We install and service wafer-test cells. Beside each 300 mm prober we need a floor-standing, motor-driven hinge that swings the tester's head off the probe card and turns it face up for service.

1. Head: 260 kg, centre of gravity 600 mm from the hinge line. One powered axis, 270°: hanging down (stowed, no head), docked at 90°, service at 270°. Docked to service within 40 s, slow approach included.
2. The prober's drawing fixes the hinge line 980 mm above the floor. Two prober brackets take the machine, each with six M16 positions (two columns 90 mm apart, three rows 66 mm apart). Their centres are 878 mm apart and 223 mm above the floor, in a plane 170 mm in front of the hinge line.
3. The head is 550 mm wide, with a 20 mm square trunnion on each side, 470 mm from the hinge line and 25 mm above it when docked. A hoist lowers it in. It must level by ±0.75° on site.
4. If power fails, the head stays put at any angle, even with one holding device failed, and can be brought down by hand. If a position signal fails, it may sink at most 4 mm below docked, measured at its centre of gravity. It moves only while a button is held and the prober permits.
5. Stowed: at most 2,300 mm wide, 950 mm deep, 1,350 mm high and 550 kg. Two people roll it into place.
6. The tester's cables follow the swing at a bend radius of 150 mm or more.
7. Clean room: lubricant stays inside, with greasing once a year at most. People pass behind, so guards must take a 200 N push.
8. Supply: single-phase 200 V from a 20 A locking socket, NEMA L6-20R.
9. 60 a year, at a works cost of about €12,000 each. A fabrication and machine shop builds them with two fitters, and there is no money for moulds, dies or casting patterns.

---

## What a level head asks

The head weighs most on the hinge when it lies level, docked or in service: 260 × 9.81 × 0.6 = 1,530 N·m. Arms and cross plate add about 155, so the drive must start against 1,685 N·m. I size gears and keys for 2,000. At 7.1°/s (0.124 rad/s) the load takes 1,685 × 0.124 = 209 W.

The second load case is a failed end sensor. The drive's 3,000 N·m peak and the head's weight then land on a stop together.

## Three choices that set the layout

| Question | Option | At the brief's limits | Result |
|---|---|---|---|
| Balance | Counterweight at 300 mm | 1,685 / (9.81 × 0.3) = 573 kg, above the whole mass limit | out |
| | Springs set for head and arms | With the head off, they load the drive with 1,530 N·m the other way, so it gets hardly smaller | out |
| | Motor and brakes alone | 1,685 N·m | chosen |
| Support | One pedestal, 65 mm shaft, 660 mm overhang | 2,550 N tilts the arms 0.17°, or 1.7 mm across the head | out |
| | A pedestal at each end | Shaft held on both sides of the arms | chosen |
| Reduction, 1,200:1 | Self-locking worm, about 0.3 efficient from rest | 2.69 × 1,200 × 0.3 = 968 N·m: stalls | out |
| | 100:1 reducer and one 12:1 pair, 18-tooth module 4 pinion | 872 mm wheel, top at 1,416 mm: too high | out |
| | 100:1 reducer and two spur pairs | Wheels of 258 and 296 mm | chosen |

## Starting under load

A 0.4 kW motor gives 2.69 N·m at 1,420 rpm. It hangs below a bought helical-hypoid reducer. Pairs of 28:84 teeth (module 3) and 18:72 teeth (module 4) follow. From rest this gives 2.69 × 100 × 0.8 × 12 × 0.96 = 2,480 N·m against 1,685.

The spur pairs also serve the cost aim. The reducer sees only 3,000 / (12 × 0.96) = 260 N·m at the drive's peak, so a 500 N·m size is enough.

- **Last mesh:** 2,000 / 0.144 = 13.9 kN on 50 mm wide teeth. With a Lewis factor of 0.31 that is 224 MPa at the root. The flanks see about 1,040 MPa, so the gears are hardened 42CrMo4.
- **Main gear keys:** two 18 × 11 × 125, counted as one and a half. 61.5 kN / (107 × 4 × 1.5) = 96 MPa.
- **Shaft:** 65 mm C45. Even the 51 mm core inside both key seats sees 77 MPa in torsion at 2,000 N·m; bending and fatigue at the key seats have to be worked out.
- **Bearings:** a self-aligning flange unit in each pedestal tolerates a welded frame. The main gear's hub has a second bearing in a bridge plate, so both gears of the last mesh lie between close bearings.
- **Prober ties:** service is the worst pose. With the feet ignored and the machine's 480 kg taken at the hinge line, the moment at the pads is 2,550 × 0.77 + 155 + 4,710 × 0.17 = 2,920 N·m. Over 132 mm that pulls 22.1 kN on four M16 screws, or 5.5 kN each.

## Holding, and stopping short of the probe card

The reducer doesn't lock itself. Two independent spring-applied brakes sit on the motor's tail, and either holds 4 × 1,200 = 4,800 N·m.

A steel dog on the main gear passes the position sensors. At each end of travel it meets a urethane buffer after 1.5° of overrun and a steel block at 3°. The block's load is (3,000 + 1,685) / 0.116 = 40 kN. The motor's rotor adds to that; how much is still to be calculated.

Docking needs a stop in mid-travel that the arms can pass on the way up. A pawl does this. On the way up the dog lifts it, and it falls back by its own weight. On the way down the dog meets the pawl's screw 0.3° below docked. To stow the empty arms, someone holds the pawl up by a lever outside the cover.

## Arms that level on site

The arms are 20 mm plates on edge, 630 mm apart inside. Two 30 mm head blocks leave 570 mm for the 550 mm head, and 554 mm between the heads of their screws. Their seats face up at the docked angle, so the hoist lowers the trunnions in and caps close over them.

Each arm turns on its hub's spigot. Its M12 bolts have 14.5 mm holes on a 70 mm radius, which gives 1.25 / 70 = 1° each way. Jack screws 50 mm either side of the shaft set the angle. Each can lift half the load: 843 / 0.05 = 17 kN. Taper sleeves lock the hubs to the shaft.

## Materials and processes at 60 a year

| Pieces | Material | Process and what it asks |
|---|---|---|
| Frame, outrigger | S235 tube, bar and plate | Sawn or laser cut, welded; the gear plate's seats are faced afterwards |
| Bearing plates, bridge, arms, cross plate | S235 plate | Laser cut; bearing seats and arm bores machined |
| Shaft, arm hubs, sleeves, stop blocks, pawl | C45 | Turned, sawn or laser cut, then machined |
| Gears, countershaft | 42CrMo4 | Hobbed, teeth induction hardened |
| Dog, pawl shaft | 42CrMo4 | Turned from hardened and tempered bar |
| Pedestal and base covers | DC01, 1.5 mm | Laser cut, bent or rolled; hoods welded |
| Rear guard plate, drum flange | Aluminium 5052 | Laser cut flat |
| Electrics and drip trays | Galvanised DX51D | Laser cut, bent, unpainted |

Gear motor, bearings, brakes, sensors, casters, switchgear, pendant and the printed warning plate are bought.

## Cables

The inverter, supply and relay board sit in a tray in the base, behind a vented panel. Their leads reach the drive pedestal through a grommet in a 60 mm hole and a covered ledge. The tester's cables run between two rolled guards of 170 mm radius, which turn with the shaft's end.

The brakes' current passes through the stop circuit, the prober's interlock and the held button. That long loop loses an estimated 3.6 V, so the 24 V supply is set to 26 V.

## Assembly and service

The gear case is built on the bench. Two saddles in the frame hold the shaft on packers while a hoist slides the case onto it. Both bearing plates are then screwed and dowelled, and the packers come out, leaving 8 mm round the shaft. This lets two fitters do the heavy step.

A panel in the pedestal's end opens for yearly greasing, and a lower one gives access to the motor.

## Against the brief

- **Load and travel:** met by calculation, 2,480 N·m from rest against 1,685, over 270°.
- **Time:** 167° at 7.1°/s and the 13° next to docked at 1°/s take 37 s plus the ramps. To be tested with the inverter's settings.
- **Prober and head interfaces:** met: hinge line at 980 mm, pads 878 mm apart, 223 mm up and 170 mm forward, trunnion seats 470 mm out and 25 mm up, with only 2 mm between the head and the block screws on each side.
- **Levelling:** met, ±1° against ±0.75°.
- **Power failure:** missed. Either brake holds the head alone, but both act through one gear train, so a broken gear lets it fall. Before release, one brake must move to the main shaft, hold at least 2,000 N·m there and have a hand release; its size, mass, current and cost have to be worked out.
- **Lowering by hand:** met, but slow. One brake is released and the motor cranked against the other, 300 turns for 90°. From service to docked it takes 600, the first half uphill at up to 4 + 1,685 / (1,200 × 0.8 × 0.96) = 5.8 N·m.
- **Sinking below docked:** 600 × sin 0.3° = 3.1 mm by geometry, plus up to 0.5 mm from the pawl shaft's 0.1 mm play. Within 4 mm that leaves 0.07 mm of give at the dog under 40 kN and the rotor's share. The give must be worked out, and the pawl shaft thickened if it is more; then to be tested under load.
- **Held button and prober permission:** missed. Both are needed while the prober's lead is plugged in, but off the prober a storage plug takes the place of its permission, and only the button remains. No machine may ship until the plug permits through a link of its own, apart from the prober's, which a switch in a head block cuts while a trunnion lies in the seat. The switch, the plug's wiring and a lead that follows the swing through 270° have to be worked out.
- **Stowed size:** met, 2,033 × 826 × 1,202 mm over the cable guards and outrigger, within 2,300 × 950 × 1,350.
- **Mass:** estimated at 480 kg; to be weighed. That leaves 70 kg for the brake on the main shaft.
- **Rolling by two people:** five casters; to be tested.
- **Cable radius:** 170 mm on the guards; the free loop beyond them is to be tested over the full swing.
- **Clean room:** covers and a drip tray contain the grease, which is renewed once a year; particle count to be tested.
- **200 N push:** the worst rear upright sees 110 MPa; sheet covers to be tested.
- **Supply:** met, 850 W behind a 10 A breaker, with an L6-20P plug.
- **Cost:** not costed; before release it must be, against €12,000 and with the brake and switch still to come. The small reducer, sawn tube, flat plates and absence of special tooling serve it.

One more hazard and one trade-off remain. The machine must be bolted to the prober before the head is hung, or the overhang can tip it. So a warning plate, stuck to the cross plate beside the head's seats, and the manual both order the ties tightened before the head is hung and left tight until it is off. The plate faces up at the docked angle, where the hoist brings the head. Two changes aren't in the model yet: it still has both brakes on the motor's tail, and lacks the storage plug's own link and the seat switch with its lead. The docking sensors and pawl screw are set together on site, with the drive hood off. That bares the gears, so the manual must have the breaker locked off before anyone reaches in.

design.py (build123d, millimetres) builds the pieces and their assembly, and ends with product, the parts list, where each made piece names the folder of its shop programs. Its other words: bodies: what moves as one, the first standing still; joins: how the copies of a body hold; joints: a tree, each at 0 in the pose drawn; after: joints that move first; holds_by: the pair that keeps a setting, or hand, or load; stops: copies that meet at the end of a range; couples: gears, screws, belts and cables; cables: drawn only; order: each copy with the way it comes from, and how far; show: about six seconds of the product at work; stands: false if it is held, hung or bolted down; mounted: what a wall, door or bench holds; comes_out: pulls right out; slack: loose by nature, but captive; yearly: how many are made in a year; spec: the ratings, loads, sizes and flows of such a product; drives: what moves each axis; tools: tool points with their payload; tolerances: datums, sizes and fits that matter, by piece. Part 1 of 5:

FILE: design.py
"""Hinge-type test head manipulator for a wafer prober: one powered axis, 260 kg, 270 degrees.

A hypoid gear motor with two brakes drives the main shaft through two spur stages. Two arms, on hubs that are keyed to the
shaft and locked by taper sleeves, carry the tester's head. x runs along the shaft toward the drive, the prober stands at -y.
"""

import math
from collections import namedtuple

from build123d import *


RIGHT, LEFT, BACK, FORE, UP, DOWN = (1, 0, 0), (-1, 0, 0), (0, 1, 0), (0, -1, 0), (0, 0, 1), (0, 0, -1)
PITCH = {3: 0.5, 4: 0.7, 5: 0.8, 6: 1, 8: 1.25, 10: 1.5, 12: 1.75, 16: 2, 20: 2.5}  # ISO 261 coarse
TAP_DRILL = {3: 2.5, 4: 3.3, 5: 4.2, 6: 5, 8: 6.8, 10: 8.5, 12: 10.2, 16: 14, 20: 17.5}
CLEAR = {3: 3.4, 4: 4.5, 5: 6, 6: 6.6, 8: 9, 10: 11, 12: 13.5, 16: 19}
SUNK_HEAD = {5: 11.2, 8: 17.92, 10: 22.4, 12: 26.88}  # ISO 10642
HEX_HEAD = {6: 4, 8: 5.3, 12: 7.5, 16: 10, 20: 12.5}  # ISO 4017: height
CLINCH = {3: (4.2, 6.3, 1.5), 4: (5.4, 7.9, 2)}  # self-clinching nuts: hole, body, height
CLINCH_HOLE = CLINCH[4][0]
LEAD_IN = 0.5
SLIP, PRESS = 0.03, 0.03  # a slip fit's clearance, taken off the shaft; a press fit's interference
DOWEL, SHEAR_DOWEL, DOWEL_LENGTH, DOWEL_M6 = 10, 12, 40, 0.01
DOWEL_HOLE, SHEAR_DOWEL_HOLE = DOWEL - 0.02, SHEAR_DOWEL - 0.02  # reamed undersize, through both pieces at assembly

Bar = namedtuple("Bar", "axis w h wall length")  # sawn stock; wall 0 is solid
Gear = namedtuple("Gear", "module teeth width")
Key = namedtuple("Key", "w h length sunk proud")  # DIN 6885 A: sunk in the shaft, proud is the hub's groove
Bore = namedtuple("Bore", "at way d depth kind through head pitch")
Via = namedtuple("Via", "u v")  # a point that an outline's arc passes through


def bores(points, way, d, depth, kind="drill", through=True, head=None, pitch=None):
    """Holes from these points along way. kind: cut (by the laser), drill, tap or ream. head: a counterbore (d, depth) or countersink (d, None)."""
    return [Bore(tuple(p), way, d, depth, kind, through, head, pitch or (PITCH[d] if kind == "tap" else None)) for p in points]


def from_datum(datum, holes):
    """Holes laid out on the machine, measured from a piece's own origin."""
    return [h._replace(at=tuple(a - o for a, o in zip(h.at, datum))) for h in holes]


def polar(radius, angle):
    return radius * math.cos(math.radians(angle)), radius * math.sin(math.radians(angle))


def about_shaft(radius, angle):
    """(y, z) from the shaft's axis; the angle counts from straight down toward the prober, as the swing does."""
    down, fore = polar(radius, angle)
    return -fore, -down


# ---------------------------------------------------------------- ratings
PAYLOAD_KG, HEAD_REACH = 260, 600  # test head and the radius of its centre of gravity
ARMS_MOMENT = 155  # N m of the arms, cross plate and blocks when they lie level
DOCKED, SERVICE = 90, 270  # swing angles from the stowed arms
MOTOR_RPM, REDUCER_RATIO = 1420, 100

# ---------------------------------------------------------------- main sizes
AXIS_Z, SHAFT_D = 980, 65
GAP_X = 550  # the pedestals' inner faces, either side of the middle
SKIN, SEAM = 1.5, 1  # cover sheet (also its bend radius) and the gap between covers
POST_X = GAP_X + SKIN
FRONT_Y = -170
WALL, TUBE_R, END_CAP_T = 5, 6, 3

# ---------------------------------------------------------------- base: two rails with the prober pads between them
FLOOR_Z, FLOOR_T = 70, 12
DECK_Z = FLOOR_Z + FLOOR_T
SEAM_X = 621
RAIL_X = -POST_X + END_CAP_T
RAIL = Bar("X", 50, 40, WALL, SEAM_X - RAIL_X)
RAIL_Y, RAIL_BACK = FRONT_Y + RAIL.w / 2, FRONT_Y + RAIL.w
PAD = Bar("Z", 130, RAIL.w, 0, 202)
PAD_Z = DECK_Z + RAIL.h
BASE_TOP = PAD_Z + PAD.length + RAIL.h
RAIL_ZS = (DECK_Z + RAIL.h / 2, BASE_TOP - RAIL.h / 2)
RAIL_POST = Bar("Z", 60, RAIL.w, WALL, PAD.length)
PAD_XS = (-382, SEAM_X - RAIL_POST.w - PAD.w / 2)
PAD_PITCH = (90, 66)  # six blind M16 for the prober's tie brackets
PAD_HOLES = bores([(s * PAD_PITCH[0] / 2, -PAD.h / 2, PAD.length / 2 + k * PAD_PITCH[1]) for s in (-1, 1) for k in (-1, 0, 1)], BACK, 16, 30, "tap",
                  False)
PAD_HOLES += bores([(PAD.w / 2, 0, PAD.length / 2 + k * PAD_PITCH[1] / 2) for k in (-1, 1)], LEFT, 8, 12, "tap", False)
PAD_HOLES += bores([(0, PAD.h / 2, PAD.length / 2)], FORE, 4, 8, "tap", False)  # earths the frame and the base panel
EARTH_SCREW = (PAD_XS[0], RAIL_BACK + SKIN, PAD_Z + PAD.length / 2)
WINDOW_BLOCK_W = PAD_XS[0] - PAD.w / 2 + POST_X
VENT_WINDOW = (27, 66, 181)  # its left edge, sill and lintel in the block
FLAP_SCREW_XS = (-520, -480)
PANEL_SCREW_XS = (*FLAP_SCREW_XS, -130, 170, 480)
RAIL_HOLES = bores([(x - RAIL_X, RAIL.w / 2, 0) for x in PANEL_SCREW_XS], FORE, 5, WALL, "tap")
REAR_RAIL = Bar("X", 40, 50, WALL, 2 * POST_X - END_CAP_T)
REAR_RAIL_Y = 158
CROSS_TUBE = Bar("Y", 40, 50, WALL, REAR_RAIL_Y - REAR_RAIL.w / 2 - RAIL_BACK)  # carries the electrics
CROSS_TUBE_XS, TRAY_SCREW_YS = (-260, 340), (-90, -15)
CROSS_TUBE_HOLES = bores([(0, y - RAIL_BACK, CROSS_TUBE.w / 2) for y in TRAY_SCREW_YS], DOWN, 5, WALL, "tap")

# ---------------------------------------------------------------- rear guard plate
REAR_PLATE_X, REAR_PLATE_Y, REAR_PLATE_Z = (-390, 520), 150, (140, 725)
REAR_PLATE_T, REAR_PLATE_R = 5, 12
UPRIGHT = Bar("Z", 50, 12, 0, 590)
UPRIGHT_XS, UPRIGHT_Z = (-340, 95, 487), DECK_Z + REAR_RAIL.h
REAR_SCREW_ZS = (360, 510, 710)
UPRIGHT_HOLES = bores([(0, -UPRIGHT.h / 2, z - UPRIGHT_Z) for z in REAR_SCREW_ZS], BACK, 5, UPRIGHT.h, "tap")
REAR_PLATE_HOLES = bores([(x, 0, z) for x in UPRIGHT_XS for z in REAR_SCREW_ZS], BACK, CLEAR[5], REAR_PLATE_T, "cut")

# ---------------------------------------------------------------- idler pedestal
IDLER_FRONT, IDLER_BACK, IDLER_TOP = -105, 178, 1098
IDLER_RADII, IDLER_CAP_RADII = (45, 80), (45, 115)  # of the hood and of the cap over the posts, front and rear
IDLER_POST = Bar("Z", 90, 40, WALL, 893)
IDLER_POST_X, IDLER_POST_OUT = -POST_X - IDLER_POST.w / 2, -POST_X - IDLER_POST.w
IDLER_POST_YS = (IDLER_FRONT + IDLER_POST.h / 2, IDLER_BACK - IDLER_POST.h / 2)
IDLER_CAP_Z = DECK_Z + IDLER_POST.length + 2 * SEAM
IDLER_SPACER = 75
IDLER_END = IDLER_POST_OUT - IDLER_SPACER - SKIN
SKIRT_Z, IDLER_SEAM_Z = 55, 276
IDLER_PANEL_ZS, IDLER_SKIRT_ZS, IDLER_HOOD_ZS = (400, 905), (120, 240), (350, 650)
ACCESSORY_XS, ACCESSORY_Z, ACCESSORY_PITCH = (-631, -617), 958, 20  # tapped holes for a switch box and cable clips
CLIP_ZS = (852, 832, 637, 617, 597)
IDLER_POST_DATUM = (IDLER_POST_X, IDLER_POST_YS[0], DECK_Z)
IDLER_POST_HOLES = from_datum(IDLER_POST_DATUM, [
    *bores([(x, IDLER_FRONT, ACCESSORY_Z - k * ACCESSORY_PITCH) for first, x in enumerate(ACCESSORY_XS) for k in range(first, 4)], BACK, 6, WALL,
           "tap"),
    *bores([(ACCESSORY_XS[0], IDLER_FRONT, z) for z in CLIP_ZS], BACK, 4, WALL, "tap"),
    *bores([(-POST_X, IDLER_POST_YS[0], z) for z in IDLER_PANEL_ZS], LEFT, 5, WALL, "tap"),
    *bores([(IDLER_POST_OUT, IDLER_POST_YS[0], z) for z in IDLER_SKIRT_ZS + IDLER_HOOD_ZS], RIGHT, 5, WALL, "tap")])
IDLER_TIE = Bar("Y", 40, 50, WALL, IDLER_BACK - IDLER_FRONT - 2 * IDLER_POST.h)
# Until its bearings are on, the shaft lies on plastic packers in two saddles. With the packers drawn out it clears them by 5 mm,
# even where the weldment is 3 mm out
REST_T, REST_SIZE, REST_GAP, REST_TIE_Z = 12, (120, 70), 8, 905
REST_Z = REST_TIE_Z + IDLER_TIE.w / 2
IDLER_TIE_ZS = (560, REST_TIE_Z)
LINK_SIZE = (55, 208)  # the plate that ties the front post to the base

# ---------------------------------------------------------------- drive pedestal
DRIVE_BACK, DRIVE_END = 140, 906
HOOD_R, HOOD_RADII = 192, (60, 40)  # the inner hood is round about the shaft at the rear; the outer hood's corners
HOOD_TOP, CORNER_LAP = AXIS_Z + HOOD_R, 12
BULGE_Z = AXIS_Z - math.sqrt(HOOD_R**2 - DRIVE_BACK**2)
CASING_TOP, CASING_BACK, TONGUE_X, CASING_LIP_X = 892, 200, 527, 588
DRIVE_POST_TOP = 1030
FRONT_POST = Bar("Z", 90, 40, WALL, DRIVE_POST_TOP - BASE_TOP)
REAR_POST = Bar("Z", 90, 40, WALL, DRIVE_POST_TOP - DECK_Z)
DRIVE_POST_X = POST_X + FRONT_POST.w / 2
DRIVE_POST_YS = (FRONT_Y + SKIN + FRONT_POST.h / 2, DRIVE_BACK - SKIN - REAR_POST.h / 2)
FRONT_POST_BACK = DRIVE_POST_YS[0] + FRONT_POST.h / 2
DRIVE_SPACER = 75
GEAR_PLATE_T = 25
PLATE_OUT = DRIVE_END - SKIN - DRIVE_SPACER
PLATE_IN = PLATE_OUT - GEAR_PLATE_T
SEAT, IDLER_SEAT = Bar("Z", 20, 30, 0, 180), Bar("Z", 40, 30, 0, 180)  # welded seats of the two bearing plates
SEAT_SCREW_ZS, SEAT_DOWEL_Z = (20, 90, 160), 55
DRIVE_SEAT_Z, IDLER_SEAT_Z = 620, 715
SEAT_HOLES, IDLER_SEAT_HOLES = (bores([(bar.w / 2, 0, z) for z in SEAT_SCREW_ZS], LEFT, 12, bar.w, "tap")
                                + bores([(bar.w / 2, 0, SEAT_DOWEL_Z)], LEFT, DOWEL_HOLE, bar.w, "ream") for bar in (SEAT, IDLER_SEAT))
FRONT_GEAR_POST, REAR_GEAR_POST = Bar("Z", 40, 40, WALL, 818), Bar("Z", 40, 40, WALL, 730)  # the gear motor hangs between them
GEAR_POST_X = PLATE_IN - SEAT.w - FRONT_GEAR_POST.w / 2
GEAR_POST_YS = (DRIVE_POST_YS[0], CASING_BACK - SKIN - REAR_GEAR_POST.h / 2)
SIDE_TIE = Bar("X", 40, 50, WALL, GEAR_POST_X - FRONT_GEAR_POST.w / 2 - POST_X - FRONT_POST.w)
SIDE_TIE_ZS, REAR_TIE_T = (540, 785), 20  # the rear ties are plates, and run at a slant
END_TIE = Bar("Y", 40, 40, WALL, DRIVE_POST_YS[1] - DRIVE_POST_YS[0] - FRONT_POST.h)
END_TIE_X, END_TIE_ZS = 574, (460, 760, REST_TIE_Z)
GUARD_Z = END_TIE_ZS[0] + END_TIE.w / 2
GUARD_SCREWS = [(END_TIE_X, -80), (END_TIE_X, 76)]  # of the window guard
END_TIE_HOLES = bores([(x - END_TIE_X, y - FRONT_POST_BACK, END_TIE.w / 2) for x, y in GUARD_SCREWS], DOWN, 5, WALL, "tap")
LUG_SIZE, LUG_T, LUG_Z = (41, 75), 6, 942  # holds the inner covers at the hood's bulge, and the idler's cap

# Cover screws, (x, z) on the front and rear and (y, z) on the sides
INNER_HOOD_FRONT, HOOD_FRONT = [(613, 1007)], [(630, 1007)]
INNER_PANEL_FRONT, INNER_PANEL_REAR = [(613, 378)], [(600, 200), (600, 800)]
CASING_FRONT, CASING_FOOT = [(757, 883)], [(x, z) for x in (798, 874) for z in (64, 248)]
CASING_REAR, SWITCH_PLATE_REAR = [(GEAR_POST_X, 250)], [(GEAR_POST_X, 600), (GEAR_POST_X, 740)]
POST_CLIPS = [(600, 600), (600, 850)]  # on the front post's rear face, for the leads of the bridge's sensors
HOOD_TOP_SCREWS = [(650, -45), (650, 145)]  # (x, y); they close the holes for a handle
CASING_LUG_SIZE, CASING_LUG_DATUM = (103, 205), (GEAR_POST_X + FRONT_GEAR_POST.w / 2, FRONT_Y + SKIN, SKIRT_Z)
INNER_PANEL_FORE, INNER_PANEL_AFT = [(DRIVE_POST_YS[0], 552), (DRIVE_POST_YS[0], 962)], [(DRIVE_POST_YS[1], 552)]
LUG_SCREWS = [(172, 962), (172, 998)]
HOOD_SIDE, CASING_SIDE = [(-152, 950), (130, 1050)], [(-152, 600), (-152, 860)]
SERVICE_HALF, SERVICE_SILL = 140, 500  # the opening through which the gears are greased and the sensors set
SERVICE_SIDE = [(s * 115, z) for s in (-1, 1) for z in (600, 885)]
# Through this one the motor is turned by hand or taken off its reducer, and the outrigger is unscrewed
MOTOR_OPENING, MOTOR_OPENING_YZ, PANEL_LAP = (304, 354), (12, 292), 20
MOTOR_PANEL_SCREWS = [(MOTOR_OPENING_YZ[0] + sy * (MOTOR_OPENING[0] + PANEL_LAP) / 2, MOTOR_OPENING_YZ[1] + sz * 150) for sy in (-1, 1) for sz in (-1, 1)]
DRIVE_SPACERS = HOOD_SIDE + CASING_SIDE + SERVICE_SIDE


def on_front(spots, y):
    return [(x, y, z) for x, z in spots]


def on_side(spots, x):
    return [(x, y, z) for y, z in spots]


FRONT_POST_DATUM, REAR_POST_DATUM = (DRIVE_POST_X, DRIVE_POST_YS[0], BASE_TOP), (DRIVE_POST_X, DRIVE_POST_YS[1], DECK_Z)
FRONT_GEAR_POST_DATUM, REAR_GEAR_POST_DATUM = ((GEAR_POST_X, y, DECK_Z) for y in GEAR_POST_YS)
LUG_DATUM = (POST_X, DRIVE_BACK - SKIN, LUG_Z)
FRONT_POST_HOLES = from_datum(FRONT_POST_DATUM,
                              bores(on_front(INNER_HOOD_FRONT + HOOD_FRONT + INNER_PANEL_FRONT, FRONT_Y + SKIN), BACK, 5, WALL, "tap")
                              + bores(on_side(INNER_PANEL_FORE, POST_X), RIGHT, 5, WALL, "tap")
                              + bores(on_front(POST_CLIPS, FRONT_POST_BACK), FORE, 5, WALL, "tap"))
REAR_POST_HOLES = from_datum(REAR_POST_DATUM, bores(on_front(INNER_PANEL_REAR, DRIVE_BACK - SKIN), FORE, 5, WALL, "tap")
                             + bores(on_side(INNER_PANEL_AFT, POST_X), RIGHT, 5, WALL, "tap"))
FRONT_GEAR_POST_HOLES = from_datum(FRONT_GEAR_POST_DATUM, bores(on_front(CASING_FRONT, FRONT_Y + SKIN), BACK, 5, WALL, "tap"))
REAR_GEAR_POST_HOLES = from_datum(REAR_GEAR_POST_DATUM, bores(on_front(CASING_REAR + SWITCH_PLATE_REAR, CASING_BACK - SKIN), FORE, 5, WALL, "tap"))
CASING_LUG_HOLES = from_datum(CASING_LUG_DATUM, bores(on_front(CASING_FOOT, FRONT_Y + SKIN), BACK, 5, LUG_T, "tap"))
LUG_HOLES = from_datum(LUG_DATUM, bores(on_side(LUG_SCREWS, POST_X), RIGHT, 5, LUG_T, "tap"))

# ---------------------------------------------------------------- floor plates, casters, feet and outrigger
IDLER_CASTERS, DRIVE_CASTERS = [(-605, -85), (-605, 150)], [(690, -85), (690, 150)]
IDLER_FOOT, DRIVE_FOOT = (-600, 35), (572, -92)
WHEEL_D, WHEEL_W, CASTER_TRAIL, CASTER_HEAD = 50, 40, 18, (64, 5)
FOOT_PAD, FOOT_PAD_T, FOOT_PAD_TURN = 105, 12, -23
LEVELLING_BOLT, FOOT_BOLT = 140, 70  # on the outrigger; under the pedestals, head down, where a spanner reaches them from outside
HEAD_DIMPLE, TIP_DIMPLE = (36, 1.5), (21, 3)
FOOT_PAD_HOLES = [Bore((0, 0, FOOT_PAD_T), DOWN, *dimple, "pocket", False, None, None) for dimple in (HEAD_DIMPLE, TIP_DIMPLE)]
OUTRIGGER = Bar("Y", 50, 100, WALL, 820)
OUTRIGGER_DATUM = (990, -490, 75)
OUTRIGGER_X, OUTRIGGER_TOP = OUTRIGGER_DATUM[0], OUTRIGGER_DATUM[2] + OUTRIGGER.w / 2
FOOT_LUG_SIZE, FOOT_LUG_T, FOOT_LUG_YS = (145, 90), 20, (-255, 255)
FOOT_LUG_PITCH, FOOT_SCREW_X, FOOT_REACH = 56, 25, 74  # its two screws; they and its foot from the outrigger's middle
# Their heads go in through the lower wall
LUG_SCREW_POINTS = [(OUTRIGGER_X + FOOT_SCREW_X, y + s * FOOT_LUG_PITCH / 2, OUTRIGGER_TOP - WALL) for y in FOOT_LUG_YS for s in (-1, 1)]
OUTRIGGER_HOLES = from_datum(OUTRIGGER_DATUM, bores([(x, y, OUTRIGGER_TOP - OUTRIGGER.w) for x, y, _ in LUG_SCREW_POINTS], UP, 20, WALL)
                             + bores([(x, y, OUTRIGGER_TOP) for x, y, _ in LUG_SCREW_POINTS], DOWN, CLEAR[12], WALL))
FOOT_LUG_HOLES = bores([(FOOT_SCREW_X, s * FOOT_LUG_PITCH / 2, FOOT_LUG_T) for s in (-1, 1)], DOWN, 12, FOOT_LUG_T,
                       "tap") + bores([(FOOT_REACH, 0, FOOT_LUG_T)], DOWN, 20, FOOT_LUG_T, "tap")
BRACKET_X, BRACKET_Y = (805, OUTRIGGER_X - OUTRIGGER.h / 2), (-155, 155)
BRACKET_SCREWS = [(x, y) for x in (835, 880) for y in (-125, 135)]  # from above, through the floor plate
BRACKET_DATUM = (BRACKET_X[0], 0, FLOOR_Z - FLOOR_T)
BRACKET_HOLES = from_datum(BRACKET_DATUM, bores([(x, y, FLOOR_Z) for x, y in BRACKET_SCREWS], DOWN, 12, FLOOR_T, "tap"))
CASTER_LUG_SIZE, CASTER_REACH = (82, 80), 48  # a fifth caster, well forward, keeps the unit steady while it is rolled
OUTRIGGER_CASTER = (BRACKET_X[1] - CASTER_REACH, -440)
CASTER_LUG_HOLES = bores([(0, 0, FLOOR_T)], DOWN, 12, FLOOR_T, "tap")
DRIP_X, DRIP_Y, DRIP_H, DRIP_SCREWS = (660, 900), (-105, 115), 16, [(690, -30), (860, -30)]  # catches the gears' spent grease
LEDGE_FOOT_SCREWS = [(508, -70), (508, 70)]
IDLER_FLOOR_DATUM, DRIVE_FLOOR_DATUM = (IDLER_POST_X, 0, FLOOR_Z), (GEAR_POST_X, 0, FLOOR_Z)
IDLER_FLOOR_OUTLINE = [(IDLER_POST_OUT, IDLER_FRONT), (-POST_X, IDLER_FRONT), (-POST_X, -150), (-480, -150, 10), (-480, IDLER_BACK, 10),
                       (IDLER_POST_OUT, IDLER_BACK)]
DRIVE_FLOOR_OUTLINE = [(480, -150, 10), (TONGUE_X - 15, -150), (TONGUE_X, FRONT_Y + SKIN), CASING_LUG_DATUM[:2],
                       (CASING_LUG_DATUM[0], FRONT_Y + SKIN + LUG_T), (DRIVE_END - 4, FRONT_Y + SKIN + LUG_T), (DRIVE_END - 4, CASING_BACK - SKIN),
                       (SEAM_X, CASING_BACK - SKIN), (SEAM_X, DRIVE_BACK - SKIN), (POST_X, DRIVE_BACK - SKIN), (POST_X, IDLER_BACK),
                       (480, IDLER_BACK, 10)]


def on_deck(spots):
    return [(x, y, DECK_Z) for x, y in spots]


IDLER_FLOOR_HOLES = from_datum(IDLER_FLOOR_DATUM,
                               bores(on_deck(IDLER_CASTERS), DOWN, 12, FLOOR_T, "tap") + bores(on_deck([IDLER_FOOT]), DOWN, 20, FLOOR_T, "tap"))
DRIVE_FLOOR_HOLES = from_datum(DRIVE_FLOOR_DATUM, [
    *bores(on_deck(DRIVE_CASTERS), DOWN, 12, FLOOR_T, "tap"), *bores(on_deck([DRIVE_FOOT]), DOWN, 20, FLOOR_T, "tap"),
    *bores(on_deck(BRACKET_SCREWS), DOWN, CLEAR[12], FLOOR_T, "cut"), *bores(on_deck(LEDGE_FOOT_SCREWS + DRIP_SCREWS), DOWN, 5, FLOOR_T, "tap")])

# ---------------------------------------------------------------- main bearings: piloted flange units UCFC213
UNIT_FLANGE_D, UNIT_FLANGE_T, UNIT_PILOT_D, UNIT_PILOT_T, UNIT_BODY_D, UNIT_BODY_T = 205, 16, 145, 14, 140, 36
UNIT_BOLTS = [polar(170 / 2, 45 + 90 * k) for k in range(4)]
RING_D, RING_Z, RING_SCREW_Z, RING_SCREW_ANGLES = 86, (-9, 56), 47, (0, 120)
IDLER_PLATE_T = 20
IDLER_PLATE_IN = IDLER_POST_OUT - IDLER_SEAT.w
IDLER_PLATE_R = 101
IDLER_HOLD_DOWNS = [(-86, -32), (100, -20), (-40, -248), (115, -248)]  # for the screws that hold it on the mill
IDLER_PLATE_HOLES = [
    *bores(on_side(IDLER_HOLD_DOWNS, 0), LEFT, CLEAR[6], IDLER_PLATE_T),
    *bores([(0, y, z) for y, z in UNIT_BOLTS], LEFT, 16, IDLER_PLATE_T, "tap"),
    *bores([(0, y, IDLER_SEAT_Z + z - AXIS_Z) for y in IDLER_POST_YS for z in SEAT_SCREW_ZS], LEFT, CLEAR[12], IDLER_PLATE_T),
    *bores([(0, y, IDLER_SEAT_Z + SEAT_DOWEL_Z - AXIS_Z) for y in IDLER_POST_YS], LEFT, DOWEL_HOLE, IDLER_PLATE_T, "ream")]

# ---------------------------------------------------------------- gear train: 100 x 3 x 4 = 1200 to 1
# The spur gears are brushed with clean-room grease, NLGI 2, at assembly and once a year.
MAIN_GEAR, MAIN_PINION = Gear(4, 72, 50), Gear(4, 18, 56)
COUNTER_WHEEL, MOTOR_PINION = Gear(3, 84, 30), Gear(3, 28, 36)
BACKLASH, HOB_TIP = 0.15, 0.25  # off each gear's teeth; the hob's tip radius in modules
COUNTER_DROP = MAIN_GEAR.module * (MAIN_GEAR.teeth + MAIN_PINION.teeth) / 2
MOTOR_CENTRES, MOTOR_LEAN = COUNTER_WHEEL.module * (COUNTER_WHEEL.teeth + MOTOR_PINION.teeth) / 2, 6.5  # from the countershaft, and toward the front
MOTOR_YZ = tuple(a + b for a, b in zip((0, -COUNTER_DROP), about_shaft(MOTOR_CENTRES, MOTOR_LEAN)))
SECOND_STAGE, FIRST_STAGE = MAIN_GEAR.teeth / MAIN_PINION.teeth, COUNTER_WHEEL.teeth / MOTOR_PINION.teeth
SWING_SPEED = MOTOR_RPM * 6 / (REDUCER_RATIO * FIRST_STAGE * SECOND_STAGE)  # degrees a second
COUNTER_TURN = 180 / MAIN_PINION.teeth  # each pinion shows a gap to its wheel's tooth
MOTOR_TURN = 180 / MOTOR_PINION.teeth - COUNTER_TURN * FIRST_STAGE - MOTOR_LEAN * (FIRST_STAGE + 1)
# Both wheels have two keys, which count as one and a half. At 2000 N m the flanks bear 96 (main), 88 (counter) and 55 MPa (motor).
MAIN_KEY, ARM_KEY, DRUM_KEY = (Key(18, 11, length, 7, 4.4) for length in (125, 110, 40))
COUNTER_KEY, MOTOR_KEY, KEY_PAIR = Key(14, 9, 63, 5.5, 3.8), Key(10, 8, 70, 5, 3.3), (0, 180)
BALL_BEARING, HUB_BEARING, BEARING_GRIP = (45, 85, 19), (100, 150, 24), 0.01  # 6209-2RS and 6020-2RS, on k5 journals
BEARING_SHOULDER_D, COUNTER_SHOULDER_D, END_PLAY = 77, 54, 0.4
PILLAR_D, PILLAR_LENGTH, PILLAR_SPIGOT = 40, 135, (20, 10)
LOW_PILLAR, FRONT_PILLAR, REAR_PILLAR = (70, -COUNTER_DROP - 25), (-122, 122), (138, 138)
PILLARS = [(-LOW_PILLAR[0], LOW_PILLAR[1]), LOW_PILLAR, FRONT_PILLAR, REAR_PILLAR]
BRIDGE_OUT, BRIDGE_R, BRIDGE_EAR_R = PLATE_IN - PILLAR_LENGTH, 58, 22
BRIDGE_IN = BRIDGE_OUT - GEAR_PLATE_T
GEAR_OUT = PLATE_IN - RING_Z[1]
GEAR_HUB_D, GEAR_STUB_D, GEAR_LENGTH, GEAR_SCREW_Z = 110, 99.8, 128, 117
GEAR_JOURNAL_Z = GEAR_OUT - BRIDGE_OUT  # the hub runs in a bearing of the bridge, so that both gears of the last mesh lie between close bearings
# A circlip holds that bearing on the hub. The gear lies between the main bearing's ring and a set collar, whose screw stands in a seat in the shaft.
CIRCLIP_T, CIRCLIP_W, CIRCLIP_GROOVE, CIRCLIP_Z = 3, 9, (96.5, 3.15), GEAR_JOURNAL_Z + HUB_BEARING[2]  # DIN 471, 100 x 3
SET_COLLAR, SET_COLLAR_SEAT, HUB_SCREW_LENGTH = (100, 20), (10.2, 3), 16  # DIN 705 A 65
SET_COLLAR_HOLES = bores([(SET_COLLAR[0] / 2, 0, SET_COLLAR[1] / 2)], LEFT, 10, (SET_COLLAR[0] - SHAFT_D) / 2, "tap")
GEAR_WINDOWS = (94, 60, 6)  # lightening holes: radius, diameter, number
DOG_R, DOG_ANGLE, DOG_D, DOG_LENGTH = 116, 150, 30, 38
DOG_SHANK_D, DOG_NOSE = 25, (24.9, 26)  # pressed through the gear; the nose stands out toward the bridge
DOG_SEAT = (*polar(DOG_R, DOG_ANGLE - 180), 0)
MAIN_GEAR_HOLES = [
    *bores([(*polar(GEAR_WINDOWS[0], DOG_ANGLE - 180 + 360 / GEAR_WINDOWS[2] * (k + 0.5)), 0) for k in range(GEAR_WINDOWS[2])], UP, GEAR_WINDOWS[1],
           MAIN_GEAR.width, "pocket"),
    *bores([(GEAR_STUB_D / 2, 0, GEAR_SCREW_Z)], LEFT, 10, (GEAR_STUB_D - SHAFT_D) / 2, "tap")]
COUNTER_X = BRIDGE_OUT - BALL_BEARING[2]  # the countershaft's inner end
PINION_Z = GEAR_OUT - (MAIN_GEAR.width + MAIN_PINION.width) / 2 - COUNTER_X
WHEEL_X, WHEEL_LENGTH, WHEEL_HUB_D, WHEEL_NOSE = PLATE_IN + BALL_BEARING[2], 74, 80, (58, 8)
WHEEL_WINDOWS = (78, 64, 6)
RECESS, END_WASHER = (58, 6), (56, 6)  # the end washers lie flush
COUNTER_LENGTH = WHEEL_X + WHEEL_LENGTH - RECESS[1] - 1 - COUNTER_X
COUNTER_KEY_Z = COUNTER_LENGTH - 2 - COUNTER_KEY.length / 2
COUNTER_WHEEL_HOLES = bores([(*polar(WHEEL_WINDOWS[0], 360 / WHEEL_WINDOWS[2] * (k + 0.5)), WHEEL_LENGTH) for k in range(WHEEL_WINDOWS[2])], DOWN,
                            WHEEL_WINDOWS[1], COUNTER_WHEEL.width, "pocket")
COUNTERSHAFT_HOLES = bores([(0, 0, COUNTER_LENGTH)], DOWN, 10, 22, "tap", False)
PILLAR_HOLES = [h for z, way in ((-PILLAR_SPIGOT[1], UP), (PILLAR_LENGTH + PILLAR_SPIGOT[1], DOWN))
                for h in bores([(0, 0, z)], way, 12, 34, "tap", False)]

# Helical-hypoid reducer of size 090 with its plug-in output shaft, and an IEC 71 B14 brake motor that hangs below it
REDUCER_OFFSET, REDUCER_HALF, REDUCER_BACK, REDUCER_WIDTH, REDUCER_INPUT_D, REDUCER_FLANGE_DROP = 90, 103, 135, 130, 120, 165
MOTOR_PILOT_D, MOTOR_PILOT_T, MOTOR_BOLTS = 110, 3.5, [polar(130 / 2, 45 + 90 * k) for k in range(4)]
MOTOR_QUILL, MOTOR_SHOULDER, MOTOR_SHAFT_D, MOTOR_STUB = (50, 5), 9.5, 35, 80  # the hollow shaft's diameter, and how far it stands out
MOTOR_D, MOTOR_LENGTH, MOTOR_COWL, MOTOR_FLANGE_D = 140, 300, 140, 105
MOTOR_BOX, MOTOR_BOX_DROP = (120, 90, 90), 245  # terminal box: its reach from the motor's axis, width and height; its middle below the output
MOTOR_PINION_X, MOTOR_PINION_HUB_D, MOTOR_PINION_LENGTH = PLATE_IN + MOTOR_SHOULDER, 58, MOTOR_STUB + 1 + RECESS[1]

# End stops and position sensors
OVERTRAVEL, RUN_ON = 3, 1
DOG_EDGE, NOSE_EDGE = (math.degrees(math.atan(d / 2 / DOG_R)) for d in (DOG_D, DOG_NOSE[0]))  # a sensor switches at the dog's edge
# The dog squeezes a buffer by 3 mm and then lands on steel. Dog, block and dowel bear 40 kN: the drive's peak and the head's weight together.
STOP_SIZE, STOP_OUTSET, STOP_SCREW_XS, STOP_DOWEL_X = (74, 30, 54), 3, (28, 62), 45
BUFFER, BUFFER_SEAT, BUFFER_HEIGHT = (15, 10), (18, 7), 26
STOPS = [(DOG_ANGLE - OVERTRAVEL, -1), (DOG_ANGLE + SERVICE + OVERTRAVEL, 1)]  # where the dog lands, and which way it runs
STOP_HOLES = [*bores([(x, 0, 0) for x in STOP_SCREW_XS], UP, 12, 23, "tap", False),
              *bores([(STOP_DOWEL_X, 0, 0)], UP, SHEAR_DOWEL_HOLE, STOP_SIZE[2], "ream"),
              *bores([(0, 0, BUFFER_HEIGHT)], RIGHT, 4, BUFFER_SEAT[1] + 10, "tap", False, BUFFER_SEAT)]
SLOW_LAP = 2  # the slow zone reaches this far past the docked position
SENSOR_SWINGS = (RUN_ON - NOSE_EDGE, DOCKED - DOG_EDGE, DOCKED + DOG_EDGE - SLOW_LAP, SERVICE + NOSE_EDGE - RUN_ON)  # stowed, docked, slow, service
SENSORS = [about_shaft(DOG_R, DOG_ANGLE + swing) for swing in SENSOR_SWINGS]
# The end sensors stand in the bridge, across the gear from the stop blocks, and face the dog's nose; the others face its head from the gear plate.
END_SENSORS, DOCK_SENSORS = SENSORS[::3], SENSORS[1:3]
SENSOR_SLOT_W, SENSOR_SETTING = 13, 8  # both docking sensors lie in a slot, and are set on the prober: 8 mm is 4 degrees, either way
SENSOR_SLOT = [tuple(a + (a - b) * SENSOR_SETTING / math.dist(*DOCK_SENSORS) for a, b in zip(*pair)) for pair in (DOCK_SENSORS, DOCK_SENSORS[::-1])]
SENSOR_LENGTH, SENSOR_GAP = 55, 2
DOCK_SENSOR_X, END_SENSOR_X = GEAR_OUT + DOG_LENGTH + SENSOR_GAP, GEAR_OUT - MAIN_GEAR.width - DOG_NOSE[1] - SENSOR_GAP
CLIP_BORE, CLIP_T, CLIP_W, CLIP_REACH = 11, 1, 12, 13  # P-clips that keep the sensors' leads away from the gears
CLIP_Y, CLIP_HEIGHTS, TOP_CLIP, BRIDGE_CLIP = -87, (635, 735, 850), (0, 1076), (35, 112)
CLIP_SCREWS = [*[(CLIP_Y, z) for z in CLIP_HEIGHTS], TOP_CLIP]

# Dock stop: a pawl whose weight keeps it in the way of the dog's nose. Coming up from the stowed position the nose lifts it and passes; coming down
# it meets the head of the pawl's screw, 0.3 degrees (3 mm at the head) below the docked position, with 40 kN at most. The screw is set with the docking
# sensors, and goes as far as they do either way. The empty arms pass only while a lever outside the hood is held up, which a sensor reports
PAWL_YZ, PAWL_ANGLE, PAWL_LIFT, DOCK_OVERTRAVEL = (45, 160), -60.5, 20, 0.3  # its pivot; it lies along the nose's path
PAWL_T, PAWL_W, PAWL_LENGTH, PAWL_EYE_R, PAWL_BORE, PAWL_GRIP = 20, 24, 80, 26, 30, 0.05
PAWL_X, PAWL_KEY, PAWL_KEY_TURN = BRIDGE_OUT + 4.5, Key(8, 7, 18, 4, 3.3), 90
PAWL_TAIL, PAWL_THROAT_R, PAWL_PIN_R, PAWL_PIN_PROUD = (52, 12), 7, 45, 20  # body and tail fork round a dowel in the bridge, which ends its swing both ways
BODY_TO_PIN, PIN_TO_TAIL = (math.degrees(math.asin((w + DOWEL + DOWEL_M6) / 2 / PAWL_PIN_R)) for w in (PAWL_W, PAWL_TAIL[1]))
PAWL_SHAFT_D, PAWL_JOURNAL_D, PAWL_PLAY, PAWL_END_PLAY = 32, 25, 0.1, 0.3  # its journals are greased with the gears
DOCK_SCREW_LENGTH = 40  # its nut is set on it by hand, and a deep socket runs both home, with the hood off and the pawl lifted
PAWL_HOLES = bores([(PAWL_LENGTH, 0, PAWL_T / 2)], LEFT, 12, 35, "tap", False)
LEVER_X, LEVER_T, LEVER_LENGTH, LEVER_RADII, LEVER_TURN = DRIVE_END + 6, 6, 110, (18, 10), 45
LEVER_SEAT_D, LEVER_FLAT, LEVER_PLAY, LEVER_WASHER, KNOB_D = 16, 5, 0.2, (5.3, 20, 1.5), 25
LEVER_HOLES = bores([(LEVER_LENGTH, 0, LEVER_T)], DOWN, 6, LEVER_T, "tap")
PAWL_SHAFT_END = LEVER_X + LEVER_T - LEVER_PLAY - PAWL_X
PAWL_SHAFT_HOLES = bores([(0, 0, PAWL_SHAFT_END)], DOWN, 5, 12, "tap", False)


def about_pawl(radius, angle):
    """(y, z) of a point at this distance from the pawl's pivot; the angle counts upward from the pawl at rest."""
    return tuple(a + b for a, b in zip(PAWL_YZ, polar(radius, PAWL_ANGLE + angle)))


PAWL_PIN = about_pawl(PAWL_PIN_R, PAWL_LIFT + BODY_TO_PIN)
PAWL_SENSOR = about_pawl(73, 25)  # the lifted pawl covers it; at rest it is 19 mm from the sensor's axis
DOCK_REACH = math.dist(PAWL_YZ, about_shaft(DOG_R, DOG_ANGLE + DOCKED - DOCK_OVERTRAVEL)) - DOG_NOSE[0] / 2  # from the pivot to the face of the screw's head
DOCK_SCREW_PROUD, THIN_NUT_T = DOCK_REACH - HEX_HEAD[12] - PAWL_LENGTH, 6


def on_stop(angle, way, distance):
    """(y, z) of a point on a stop block's middle line, this far behind its face."""
    return tuple(a + b for a, b in zip(about_shaft(DOG_R + STOP_OUTSET, angle), about_shaft(DOG_D / 2 + distance, angle + 90 * way)))


STOP_SCREWS = [on_stop(*stop, x) for stop in STOPS for x in STOP_SCREW_XS]
STOP_DOWELS = [on_stop(*stop, STOP_DOWEL_X) for stop in STOPS]
MOTOR_SCREWS = [(MOTOR_YZ[0] + y, MOTOR_YZ[1] + z) for y, z in MOTOR_BOLTS]
PAWL_LUG = [(REAR_PILLAR[0] + BRIDGE_EAR_R, REAR_PILLAR[1] + s * BRIDGE_EAR_R, 20) for s in (-1, 1)]  # of both plates, over the rear pillar and the pivot
PAWL_LUG += [(PAWL_YZ[0] + y, PAWL_YZ[1] + PAWL_EYE_R, PAWL_EYE_R) for y in (20, -20)]
GEAR_PLATE_OUTLINE = [(-164, -392, 12), (-70, -428, 40), (35, -428, 40), (195, -365, 12), (195, -185, 12), (130, -120, 40), (130, -10, 40),
                      *PAWL_LUG, (-20, 148, 20), (-164, 148, 35)]
GEAR_PLATE_WINDOW, LIFTING_HOLE = (62, 152, -345, -238), ((0, 122), 22)
PILLAR_SEAT = (PILLAR_SPIGOT[0], PILLAR_SPIGOT[1] + 1)
GEAR_HOLD_DOWNS = [(-60, 130), (60, 130), (-125, -150), (115, -160), (-120, -330), (75, -385)]
GEAR_PLATE_HOLES = [
    *bores(on_side(GEAR_HOLD_DOWNS, 0), RIGHT, CLEAR[6], GEAR_PLATE_T),
    *bores(on_side([LIFTING_HOLE[0]], 0), RIGHT, LIFTING_HOLE[1], GEAR_PLATE_T, "cut"),
    *bores(on_side(UNIT_BOLTS, 0), RIGHT, 16, GEAR_PLATE_T, "tap"),
    *bores(on_side(MOTOR_SCREWS, 0), RIGHT, CLEAR[10], GEAR_PLATE_T),
    *bores(on_side(STOP_SCREWS, 0), RIGHT, CLEAR[12], GEAR_PLATE_T),
    *bores(on_side(STOP_DOWELS, 0), RIGHT, SHEAR_DOWEL_HOLE, GEAR_PLATE_T, "ream"),
    *bores(on_side(PILLARS, 0), RIGHT, CLEAR[12], GEAR_PLATE_T, head=PILLAR_SEAT),
    *bores([(0, y, DRIVE_SEAT_Z + z - AXIS_Z) for y in GEAR_POST_YS for z in SEAT_SCREW_ZS], RIGHT, CLEAR[12], GEAR_PLATE_T),
    *bores([(0, y, DRIVE_SEAT_Z + SEAT_DOWEL_Z - AXIS_Z) for y in GEAR_POST_YS], RIGHT, DOWEL_HOLE, GEAR_PLATE_T, "ream"),
    *bores([(GEAR_PLATE_T, y, z - AXIS_Z) for y, z in DRIVE_SPACERS + CLIP_SCREWS], LEFT, 5, 10, "tap", False)]
BRIDGE_HOLD_DOWNS = [(-85, 80), (95, 25), (-45, -110), (45, -110)]
BRIDGE_HOLES = [*bores(on_side(BRIDGE_HOLD_DOWNS, 0), LEFT, CLEAR[6], GEAR_PLATE_T),
                *bores(on_side([*END_SENSORS, PAWL_SENSOR], 0), LEFT, 12, GEAR_PLATE_T, "tap", pitch=1),
                *bores(on_side([PAWL_PIN], 0), LEFT, DOWEL_HOLE, GEAR_PLATE_T, "ream"),
                *bores(on_side(PILLARS, -GEAR_PLATE_T), RIGHT, CLEAR[12], GEAR_PLATE_T, head=(SUNK_HEAD[12] + 0.1, None)),
                *bores(on_side([BRIDGE_CLIP], -GEAR_PLATE_T), RIGHT, 5, 10, "tap", False)]
BRIDGE_PILLAR_SEATS = bores(on_side(PILLARS, 0), LEFT, *PILLAR_SEAT, "pocket", False)

# ---------------------------------------------------------------- shaft, arms and cross plate
SHAFT_X, SHAFT_R, SHAFT_LEAD_IN = (-695, 1062), (SHAFT_D - 0.05) / 2, 0.4  # 65 h8
ARM_T, ARM_MIDDLE, ARM_SPAN = 20, -15, 630  # span: between their inner faces
ARM_FACES = [(ARM_MIDDLE + s * ARM_SPAN / 2, s) for s in (-1, 1)]
ARM_FRONT, ARM_BACK, ARM_TOP, ARM_LENGTH = -80, 120, 54, 545
ARM_OUTLINE = [(ARM_FRONT, 36), (-60, ARM_TOP), (60, ARM_TOP), (ARM_BACK, -10, 40), (ARM_BACK, -ARM_LENGTH + 110, 40), (25, -ARM_LENGTH, 30),
               (-40, -ARM_LENGTH, 30), (ARM_FRONT, -ARM_LENGTH + 50, 30)]
HUB_D, HUB_LENGTH, FLANGE_D, FLANGE_T, HUB_SPIGOT = 108, 50, 184, 14, (90, 19)
SPIGOT_PLAY = 0.1  # the arm turns on the spigot when it is levelled
HUB_END = HUB_LENGTH + FLANGE_T + HUB_SPIGOT[1]
ARM_BOLTS = [polar(140 / 2, 60 * k) for k in range(1, 6)]  # (up, across) on a 140 circle
ARM_BOLT_HOLE, LEVELLING = 14.5, 1  # round its M12 bolts the arm has a degree each way
# A jack screw lifts its arm's half of the load with 17 kN. It bears on a hardened pad, and two dowels take its thrust into the flange.
JACK_Y, JACK_PAD, JACK_PAD_SCREW_YS = 50, (ARM_T, 120, 5), (-30, 30)
JACK_PAD_HOLES = bores([(0, y, JACK_PAD[2]) for y in JACK_PAD_SCREW_YS], DOWN, CLEAR[5], JACK_PAD[2], head=(SUNK_HEAD[5] + 0.1, None))
ADJUSTER, ADJUSTER_GAP, ADJUSTER_SEAT = (32, 124, 30), 2, (18, 11)
ADJUSTER_Z = ARM_TOP + JACK_PAD[2] + ADJUSTER_GAP
ADJUSTER_BOLTS, ADJUSTER_DOWELS = [(76, s * 14) for s in (-1, 1)], [(72, s * 33) for s in (-1, 1)]  # (up, across)
JACK_HOLES = bores([(ARM_T / 2, s * JACK_Y, ADJUSTER[2]) for s in (-1, 1)], DOWN, 12, ADJUSTER[2], "tap")
ADJUSTER_HOLES = [*bores([(ADJUSTER[0], v, u - ADJUSTER_Z) for u, v in ADJUSTER_BOLTS], LEFT, CLEAR[10], ADJUSTER[0], head=ADJUSTER_SEAT),
                  *bores([(ADJUSTER[0], v, u - ADJUSTER_Z) for u, v in ADJUSTER_DOWELS], LEFT, SHEAR_DOWEL_HOLE, ADJUSTER[0], "ream"), *JACK_HOLES]
TAPER_D, TAPER, TAPER_DEPTH = 82, 1 / 12, 50  # at the hub's mouth; on the diameter
SLEEVE_RING, SLEEVE_GAP, SLEEVE_GRIP, SLEEVE_SLIT, SLEEVE_SET_Z = 25, 13, 44, 2, 15
SLEEVE_LENGTH, SLEEVE_SCREW_R = SLEEVE_RING + SLEEVE_GAP + SLEEVE_GRIP, 47.5
SLEEVE_SCREW_LENGTH = 55  # threaded to the head, since a release screw must go 38 mm and more into its hole
DRAW_SCREWS = [polar(SLEEVE_SCREW_R, 30 + 60 * k) for k in range(6)]  # tightened crosswise to 10 N m: each sleeve then holds 1200 N m
RELEASE_SCREWS = [polar(SLEEVE_SCREW_R, a) for a in (120, 300, 60, 240)]  # screws are parked in the first two; draw screws serve in the others
HUB_HOLES = [
    *bores([(u, v, 0) for u, v in DRAW_SCREWS], UP, 6, 23, "tap", False),
    *bores([(u, v, HUB_LENGTH + FLANGE_T) for u, v in ARM_BOLTS], DOWN, ARM_BOLT_HOLE, FLANGE_T),
    *bores([(u, v, HUB_LENGTH + FLANGE_T) for u, v in ADJUSTER_BOLTS], DOWN, 10, FLANGE_T, "tap"),
    *bores([(u, v, HUB_LENGTH + FLANGE_T) for u, v in ADJUSTER_DOWELS], DOWN, SHEAR_DOWEL_HOLE, FLANGE_T, "ream")]
SLEEVE_HOLES = [
    *bores([(u, v, 0) for u, v in DRAW_SCREWS], UP, CLEAR[6], SLEEVE_RING), *bores([(u, v, 0) for u, v in RELEASE_SCREWS], UP, 6, SLEEVE_RING, "tap"),
    *bores([(HUB_D / 2, 0, SLEEVE_SET_Z)], LEFT, 10, (HUB_D - SHAFT_D) / 2, "tap")]
CROSS_PLATE, CROSS_DROP, CROSS_PITCH = (ARM_SPAN + 2 * ARM_T, 20, 206), 252, 85
WARNING_PLATE, WARNING_DROP = (200, 0.5, 70), 58  # below the cross plate's middle, toward the head's seats; it faces up at the docked angle
CROSS_HOLES = bores([(s * (ARM_SPAN + ARM_T) / 2, -CROSS_PLATE[1], k * CROSS_PITCH) for s in (-1, 1) for k in (-1, 0, 1)], BACK, CLEAR[8],
                    CROSS_PLATE[1], head=(SUNK_HEAD[8] + 0.1, None))
HEAD_BLOCK, HEAD_CAP_T, HEAD_BLOCK_YZ = (30, 75, 90), 15, (2.5, -470)
HEAD_BLOCK_BOLTS = [(y, s * 34) for y in (-19, 19) for s in (-1, 1)]
# At the docked angle the seats are open upward: the head's 20 mm square trunnions are lowered in, and the caps clamp them
HEAD_SEAT, HEAD_SEAT_LEAD_IN, HEAD_SCREW_ZS = (20.1, 19.8), 1.5, (-20, 20)
HEAD_BLOCK_HOLES = [*bores(on_side(HEAD_BLOCK_BOLTS, -HEAD_BLOCK[0] / 2), RIGHT, CLEAR[8], HEAD_BLOCK[0]),
                    *bores([(0, -HEAD_BLOCK[1] / 2, z) for z in HEAD_SCREW_ZS], BACK, 10, 24, "tap", False)]
HEAD_CAP_HOLES = bores([(0, -HEAD_CAP_T, z) for z in HEAD_SCREW_ZS], BACK, CLEAR[10], HEAD_CAP_T)

ARM_HOLES = [*bores([(0, v, u) for u, v in ARM_BOLTS], RIGHT, 12, ARM_T, "tap"),
             *bores([(0, HEAD_BLOCK_YZ[0] + y, HEAD_BLOCK_YZ[1] + z) for y, z in HEAD_BLOCK_BOLTS], RIGHT, 8, ARM_T, "tap"),
             *bores([(ARM_T / 2, ARM_FRONT, k * CROSS_PITCH - CROSS_DROP) for k in (-1, 0, 1)], BACK, 8, 23, "tap", False),
             *bores([(ARM_T / 2, y, ARM_TOP) for y in JACK_PAD_SCREW_YS], DOWN, 5, 9, "tap", False)]
COLLAR_D, COLLAR_HOLE, COLLAR_BORE, COLLAR_LIP = 84, 78, 68, 3

# ---------------------------------------------------------------- cable drum and guards
DRUM_D, DRUM_T = 356, 12
DRUM_X = SHAFT_X[1] - DRUM_T
DRUM_HUB = (110, 45)
DRUM_BOLTS = [polar(45, 45 + 90 * k) for k in range(4)]
DRUM_HUB_HOLES = bores([(u, v, DRUM_HUB[1]) for u, v in DRUM_BOLTS], DOWN, 8, 16, "tap",
                       False) + bores([(DRUM_HUB[0] / 2, 0, DRUM_HUB[1] / 2)], LEFT, 10, (DRUM_HUB[0] - SHAFT_D) / 2, "tap")
TIE_POST, TIE_POST_LENGTH = about_shaft(166, 50), 35  # a screw to lash the tester's cables to
DRUM_HOLES = bores(on_side(DRUM_BOLTS, 0), RIGHT, CLEAR[8], DRUM_T) + bores(on_side([TIE_POST], 0), RIGHT, 8, DRUM_T, "tap")
GUARD_R, GUARD_T, GUARD_W, GUARD_ARC, GUARD_CORNER = 170, 3, 250, 100, 4
GUARDS = [((295, 158), 158, (192, 252)), ((150, -392), 77, (80, 135))]  # centre, first angle, the angles between which it is welded
CARRIER_T, CARRIER_R = 8, 62
CARRIER_HOLES = bores(on_side(DRUM_BOLTS, 0), RIGHT, CLEAR[8], CARRIER_T, "cut")

# ---------------------------------------------------------------- covers
MOTOR_WINDOW = (196, 202, 601)  # width, height, middle
WINDOW_GUARD = (14, (-105, 97), 258)  # its depth, its sides and its height
PANE_D, PANE_T, PANE_HOLE, PANE_YZ = 140, 3, 104, (22, 610)  # the dark red pane through which the reducer's seal is seen
PANE_SCREWS = [polar((PANE_D + PANE_HOLE) / 4, 45 + 90 * k) for k in range(4)]
LEDGE_X, LEDGE_BACK, LEDGE_TOP, LEDGE_R, LEDGE_SEAM_Z = 522, 112, 476, 24, 447
LEDGE_SCREW_X, LEDGE_SCREW_YS = 536, (-128, 60)
DUCT_YZ, DUCT_D = (-45, 225), 60  # the cables' way from the base into the drive pedestal
FLAP_X, FLAP_RISE, FLAP_SLOPE = (-538, -463), 27, 27  # a hand presses its tip onto the rail
PULL_XZ, PULL_HOLE, PULL_RIM, PULL_DEPTH = (730, 458), (26, 90), 3, 10  # the flush grip in the casing's front
SWITCH_PLATE, SWITCH_PLATE_XZ, SWITCH_WINDOW, SWITCH_SCREW_PITCH = (180, 66), (724, 850), (144, 40), (164, 48)
SWITCH_XS, SWITCH_D = {"pendant": -52, "prober": 0, "stop": 52}, 22
# The plate's stem carries the breaker, which is the main switch and is worked, tested and locked from outside, with a power lamp and an earth stud
SWITCH_STEM, MAINS_WINDOW = (668, 790, 585), (678, 738, 598, 762)  # its sides and lower edge; the casing's opening behind it
BREAKER, BREAKER_XZ, BREAKER_NOSE, BREAKER_PITCH = (50, 96, 60), (708, 652), (24, 44), 72
BREAKER_SCREWS = [(BREAKER_XZ[0], BREAKER_XZ[1] + s * BREAKER_PITCH / 2) for s in (-1, 1)]
LAMP_XZ, STUD_XZ, STUD_HOLE, STUD_LENGTH = (718, 738), (690, 738), 4, 12
HOOD_PLUG, DRIVE_PLUG_XY, IDLER_PLUG_XY = (22, 56), (604, -38), (-592, 13)  # oblong blanking plugs in the tops of both pedestals
IDLER_RELIEF, IDLER_RELIEF_Z, IDLER_SLOT_X = 3, 905, -690  # the idler hood's front is relieved beside the post's top, and along its lower edge
# The pendant is carried to where the head docks. In store it sticks to the casing's rear by its magnet
PENDANT, PENDANT_XZ, PENDANT_ZS = (68, 56, 170), (850, 700), {"stop": 50, "raise": -5, "lower": -50}
PENDANT_HOLES = [Bore((0, PENDANT[1], z), FORE, SWITCH_D, 36, "drill", False, None, 1) for z in PENDANT_ZS.values()]
TOE_SLOT = (555, 591, 3)  # its ends and its height
RIM_T, RIM_SLOT, RIM_TONGUE = 5, 52, (115, 885)
RIM_SCREWS = [(-67, 1055), (-31, 1082), (55, 1082), (87, 1057), (90, 901)]
RIM_HOLES = bores(on_side(RIM_SCREWS, RIM_T), LEFT, 5, RIM_T, "tap")
FIN_TOP, FIN_RETURN, FIN_NOTCH = 962, 16, 9  # the idler's inner panel runs forward to the base's front
PANEL_X, PANEL_Z = (-538, 521), (90, 358)
VENTS, VENT_D, VENT_PITCH, VENT_GRID = [(-490, 240), (228, 255)], 7, 11, (7, 9)
VENT_SLOTS = [(181, 234, 24), (181, 284, 14)]  # x, z, length
STRIP_X, STRIP_Y, STRIP_H, STRIP_END_R = (-440, 502), (-160, -90), 47, 95  # the blue cover that lies on the base
TAPE_XS, TAPE_W, TAPE_T, TAPE_END_Z = (-238, 27, 335), 50, 0.3, 165
SHORT_TAPE_X, SHORT_TAPE_END_Z = 272, 180

# ---------------------------------------------------------------- electrics in the base
TRAY_X, TRAY_Y, TRAY_H, TRAY_T = (-536, 520), (-118, 15), 166, 2
TRAY_TOP, UNIT_Y = PAD_Z + TRAY_T, -52
Unit = namedtuple("Unit", "x w d h")  # its middle, and its size along x, y and z
EARTH_BAR, MAINS_BLOCK, FILTER, CONTACTOR = Unit(-490, 30, 12, 14), Unit(-410, 40, 50, 30), Unit(-325, 46, 85, 45), Unit(-200, 45, 80, 85)
SUPPLY, RESISTOR = Unit(-110, 50, 97, 98), Unit(440, 100, 40, 22)
INVERTER = Unit(232, 128, 68, 118)  # its fins lie along the fan's draught, with 60 mm free at each end
UNITS = (EARTH_BAR, MAINS_BLOCK, FILTER, CONTACTOR, SUPPLY, INVERTER, RESISTOR)
EAR, EAR_T = 14, 2
BOARD, BOARD_X, BOARD_PITCH, BOARD_SPACER = (130, 100, 1.6), 40, (120, 90), 10
BOARD_SCREWS = [(sx * BOARD_PITCH[0] / 2, sy * BOARD_PITCH[1] / 2) for sx in (-1, 1) for sy in (-1, 1)]
BOARD_PLUGS = {"supply": (-45, 41), "contactor": (-28, 41), "brake": (-11, 41), "fan": (5, 41), "inverter": (30, 41),
               "sensors": (-32, -41), "stop": (-3.5, -41), "prober": (15.5, -41), "pendant": (39, -41)}
FAN_XZ, FAN, FAN_PITCH = (395, 215), (80, 25), 71.5
FAN_SCREWS = [(FAN_XZ[0] + sx * FAN_PITCH / 2, FAN_XZ[1] + sz * FAN_PITCH / 2) for sx in (-1, 1) for sz in (-1, 1)]
GLAND_XZ, LID_SCREW_XS, LID_LIP = (-445, 215), (-380, -10, 300), 22
LID_SCREW_Z, LID_FACE = PAD_Z + TRAY_H - 12, RAIL_BACK + SKIN + TRAY_T


def ear_screws(unit):
    return [(unit.x + s * (unit.w + EAR) / 2, UNIT_Y) for s in (-1, 1)]


TRAY_DATUM = (0, 0, PAD_Z)
TRAY_HOLES = from_datum(TRAY_DATUM, [
    *bores([(x, y, TRAY_TOP) for unit in UNITS for x, y in ear_screws(unit)], DOWN, CLINCH_HOLE, TRAY_T, "cut"),
    *bores([(BOARD_X + x, UNIT_Y + y, TRAY_TOP) for x, y in BOARD_SCREWS], DOWN, CLINCH[3][0], TRAY_T, "cut"),
    *bores([(x, y, TRAY_TOP) for x in CROSS_TUBE_XS for y in TRAY_SCREW_YS], DOWN, CLEAR[5], TRAY_T, "cut"),
    *bores([(x, TRAY_Y[1], LID_SCREW_Z) for x in LID_SCREW_XS], FORE, CLINCH_HOLE, TRAY_T, "cut"),
    *bores(on_front(FAN_SCREWS, TRAY_Y[1]), FORE, CLEAR[4], TRAY_T, "cut"),
    *bores(on_front([GLAND_XZ], TRAY_Y[1]), FORE, 16.5, TRAY_T, "cut"),
    *bores(on_side([DUCT_YZ], TRAY_X[1]), LEFT, DUCT_D, TRAY_T, "cut")])
PLUG_AT, PLUG = (-192, 30, 455), (54, 105)


# ================================================================ sketches and features
STANDING = (Align.CENTER, Align.CENTER, Align.MIN)
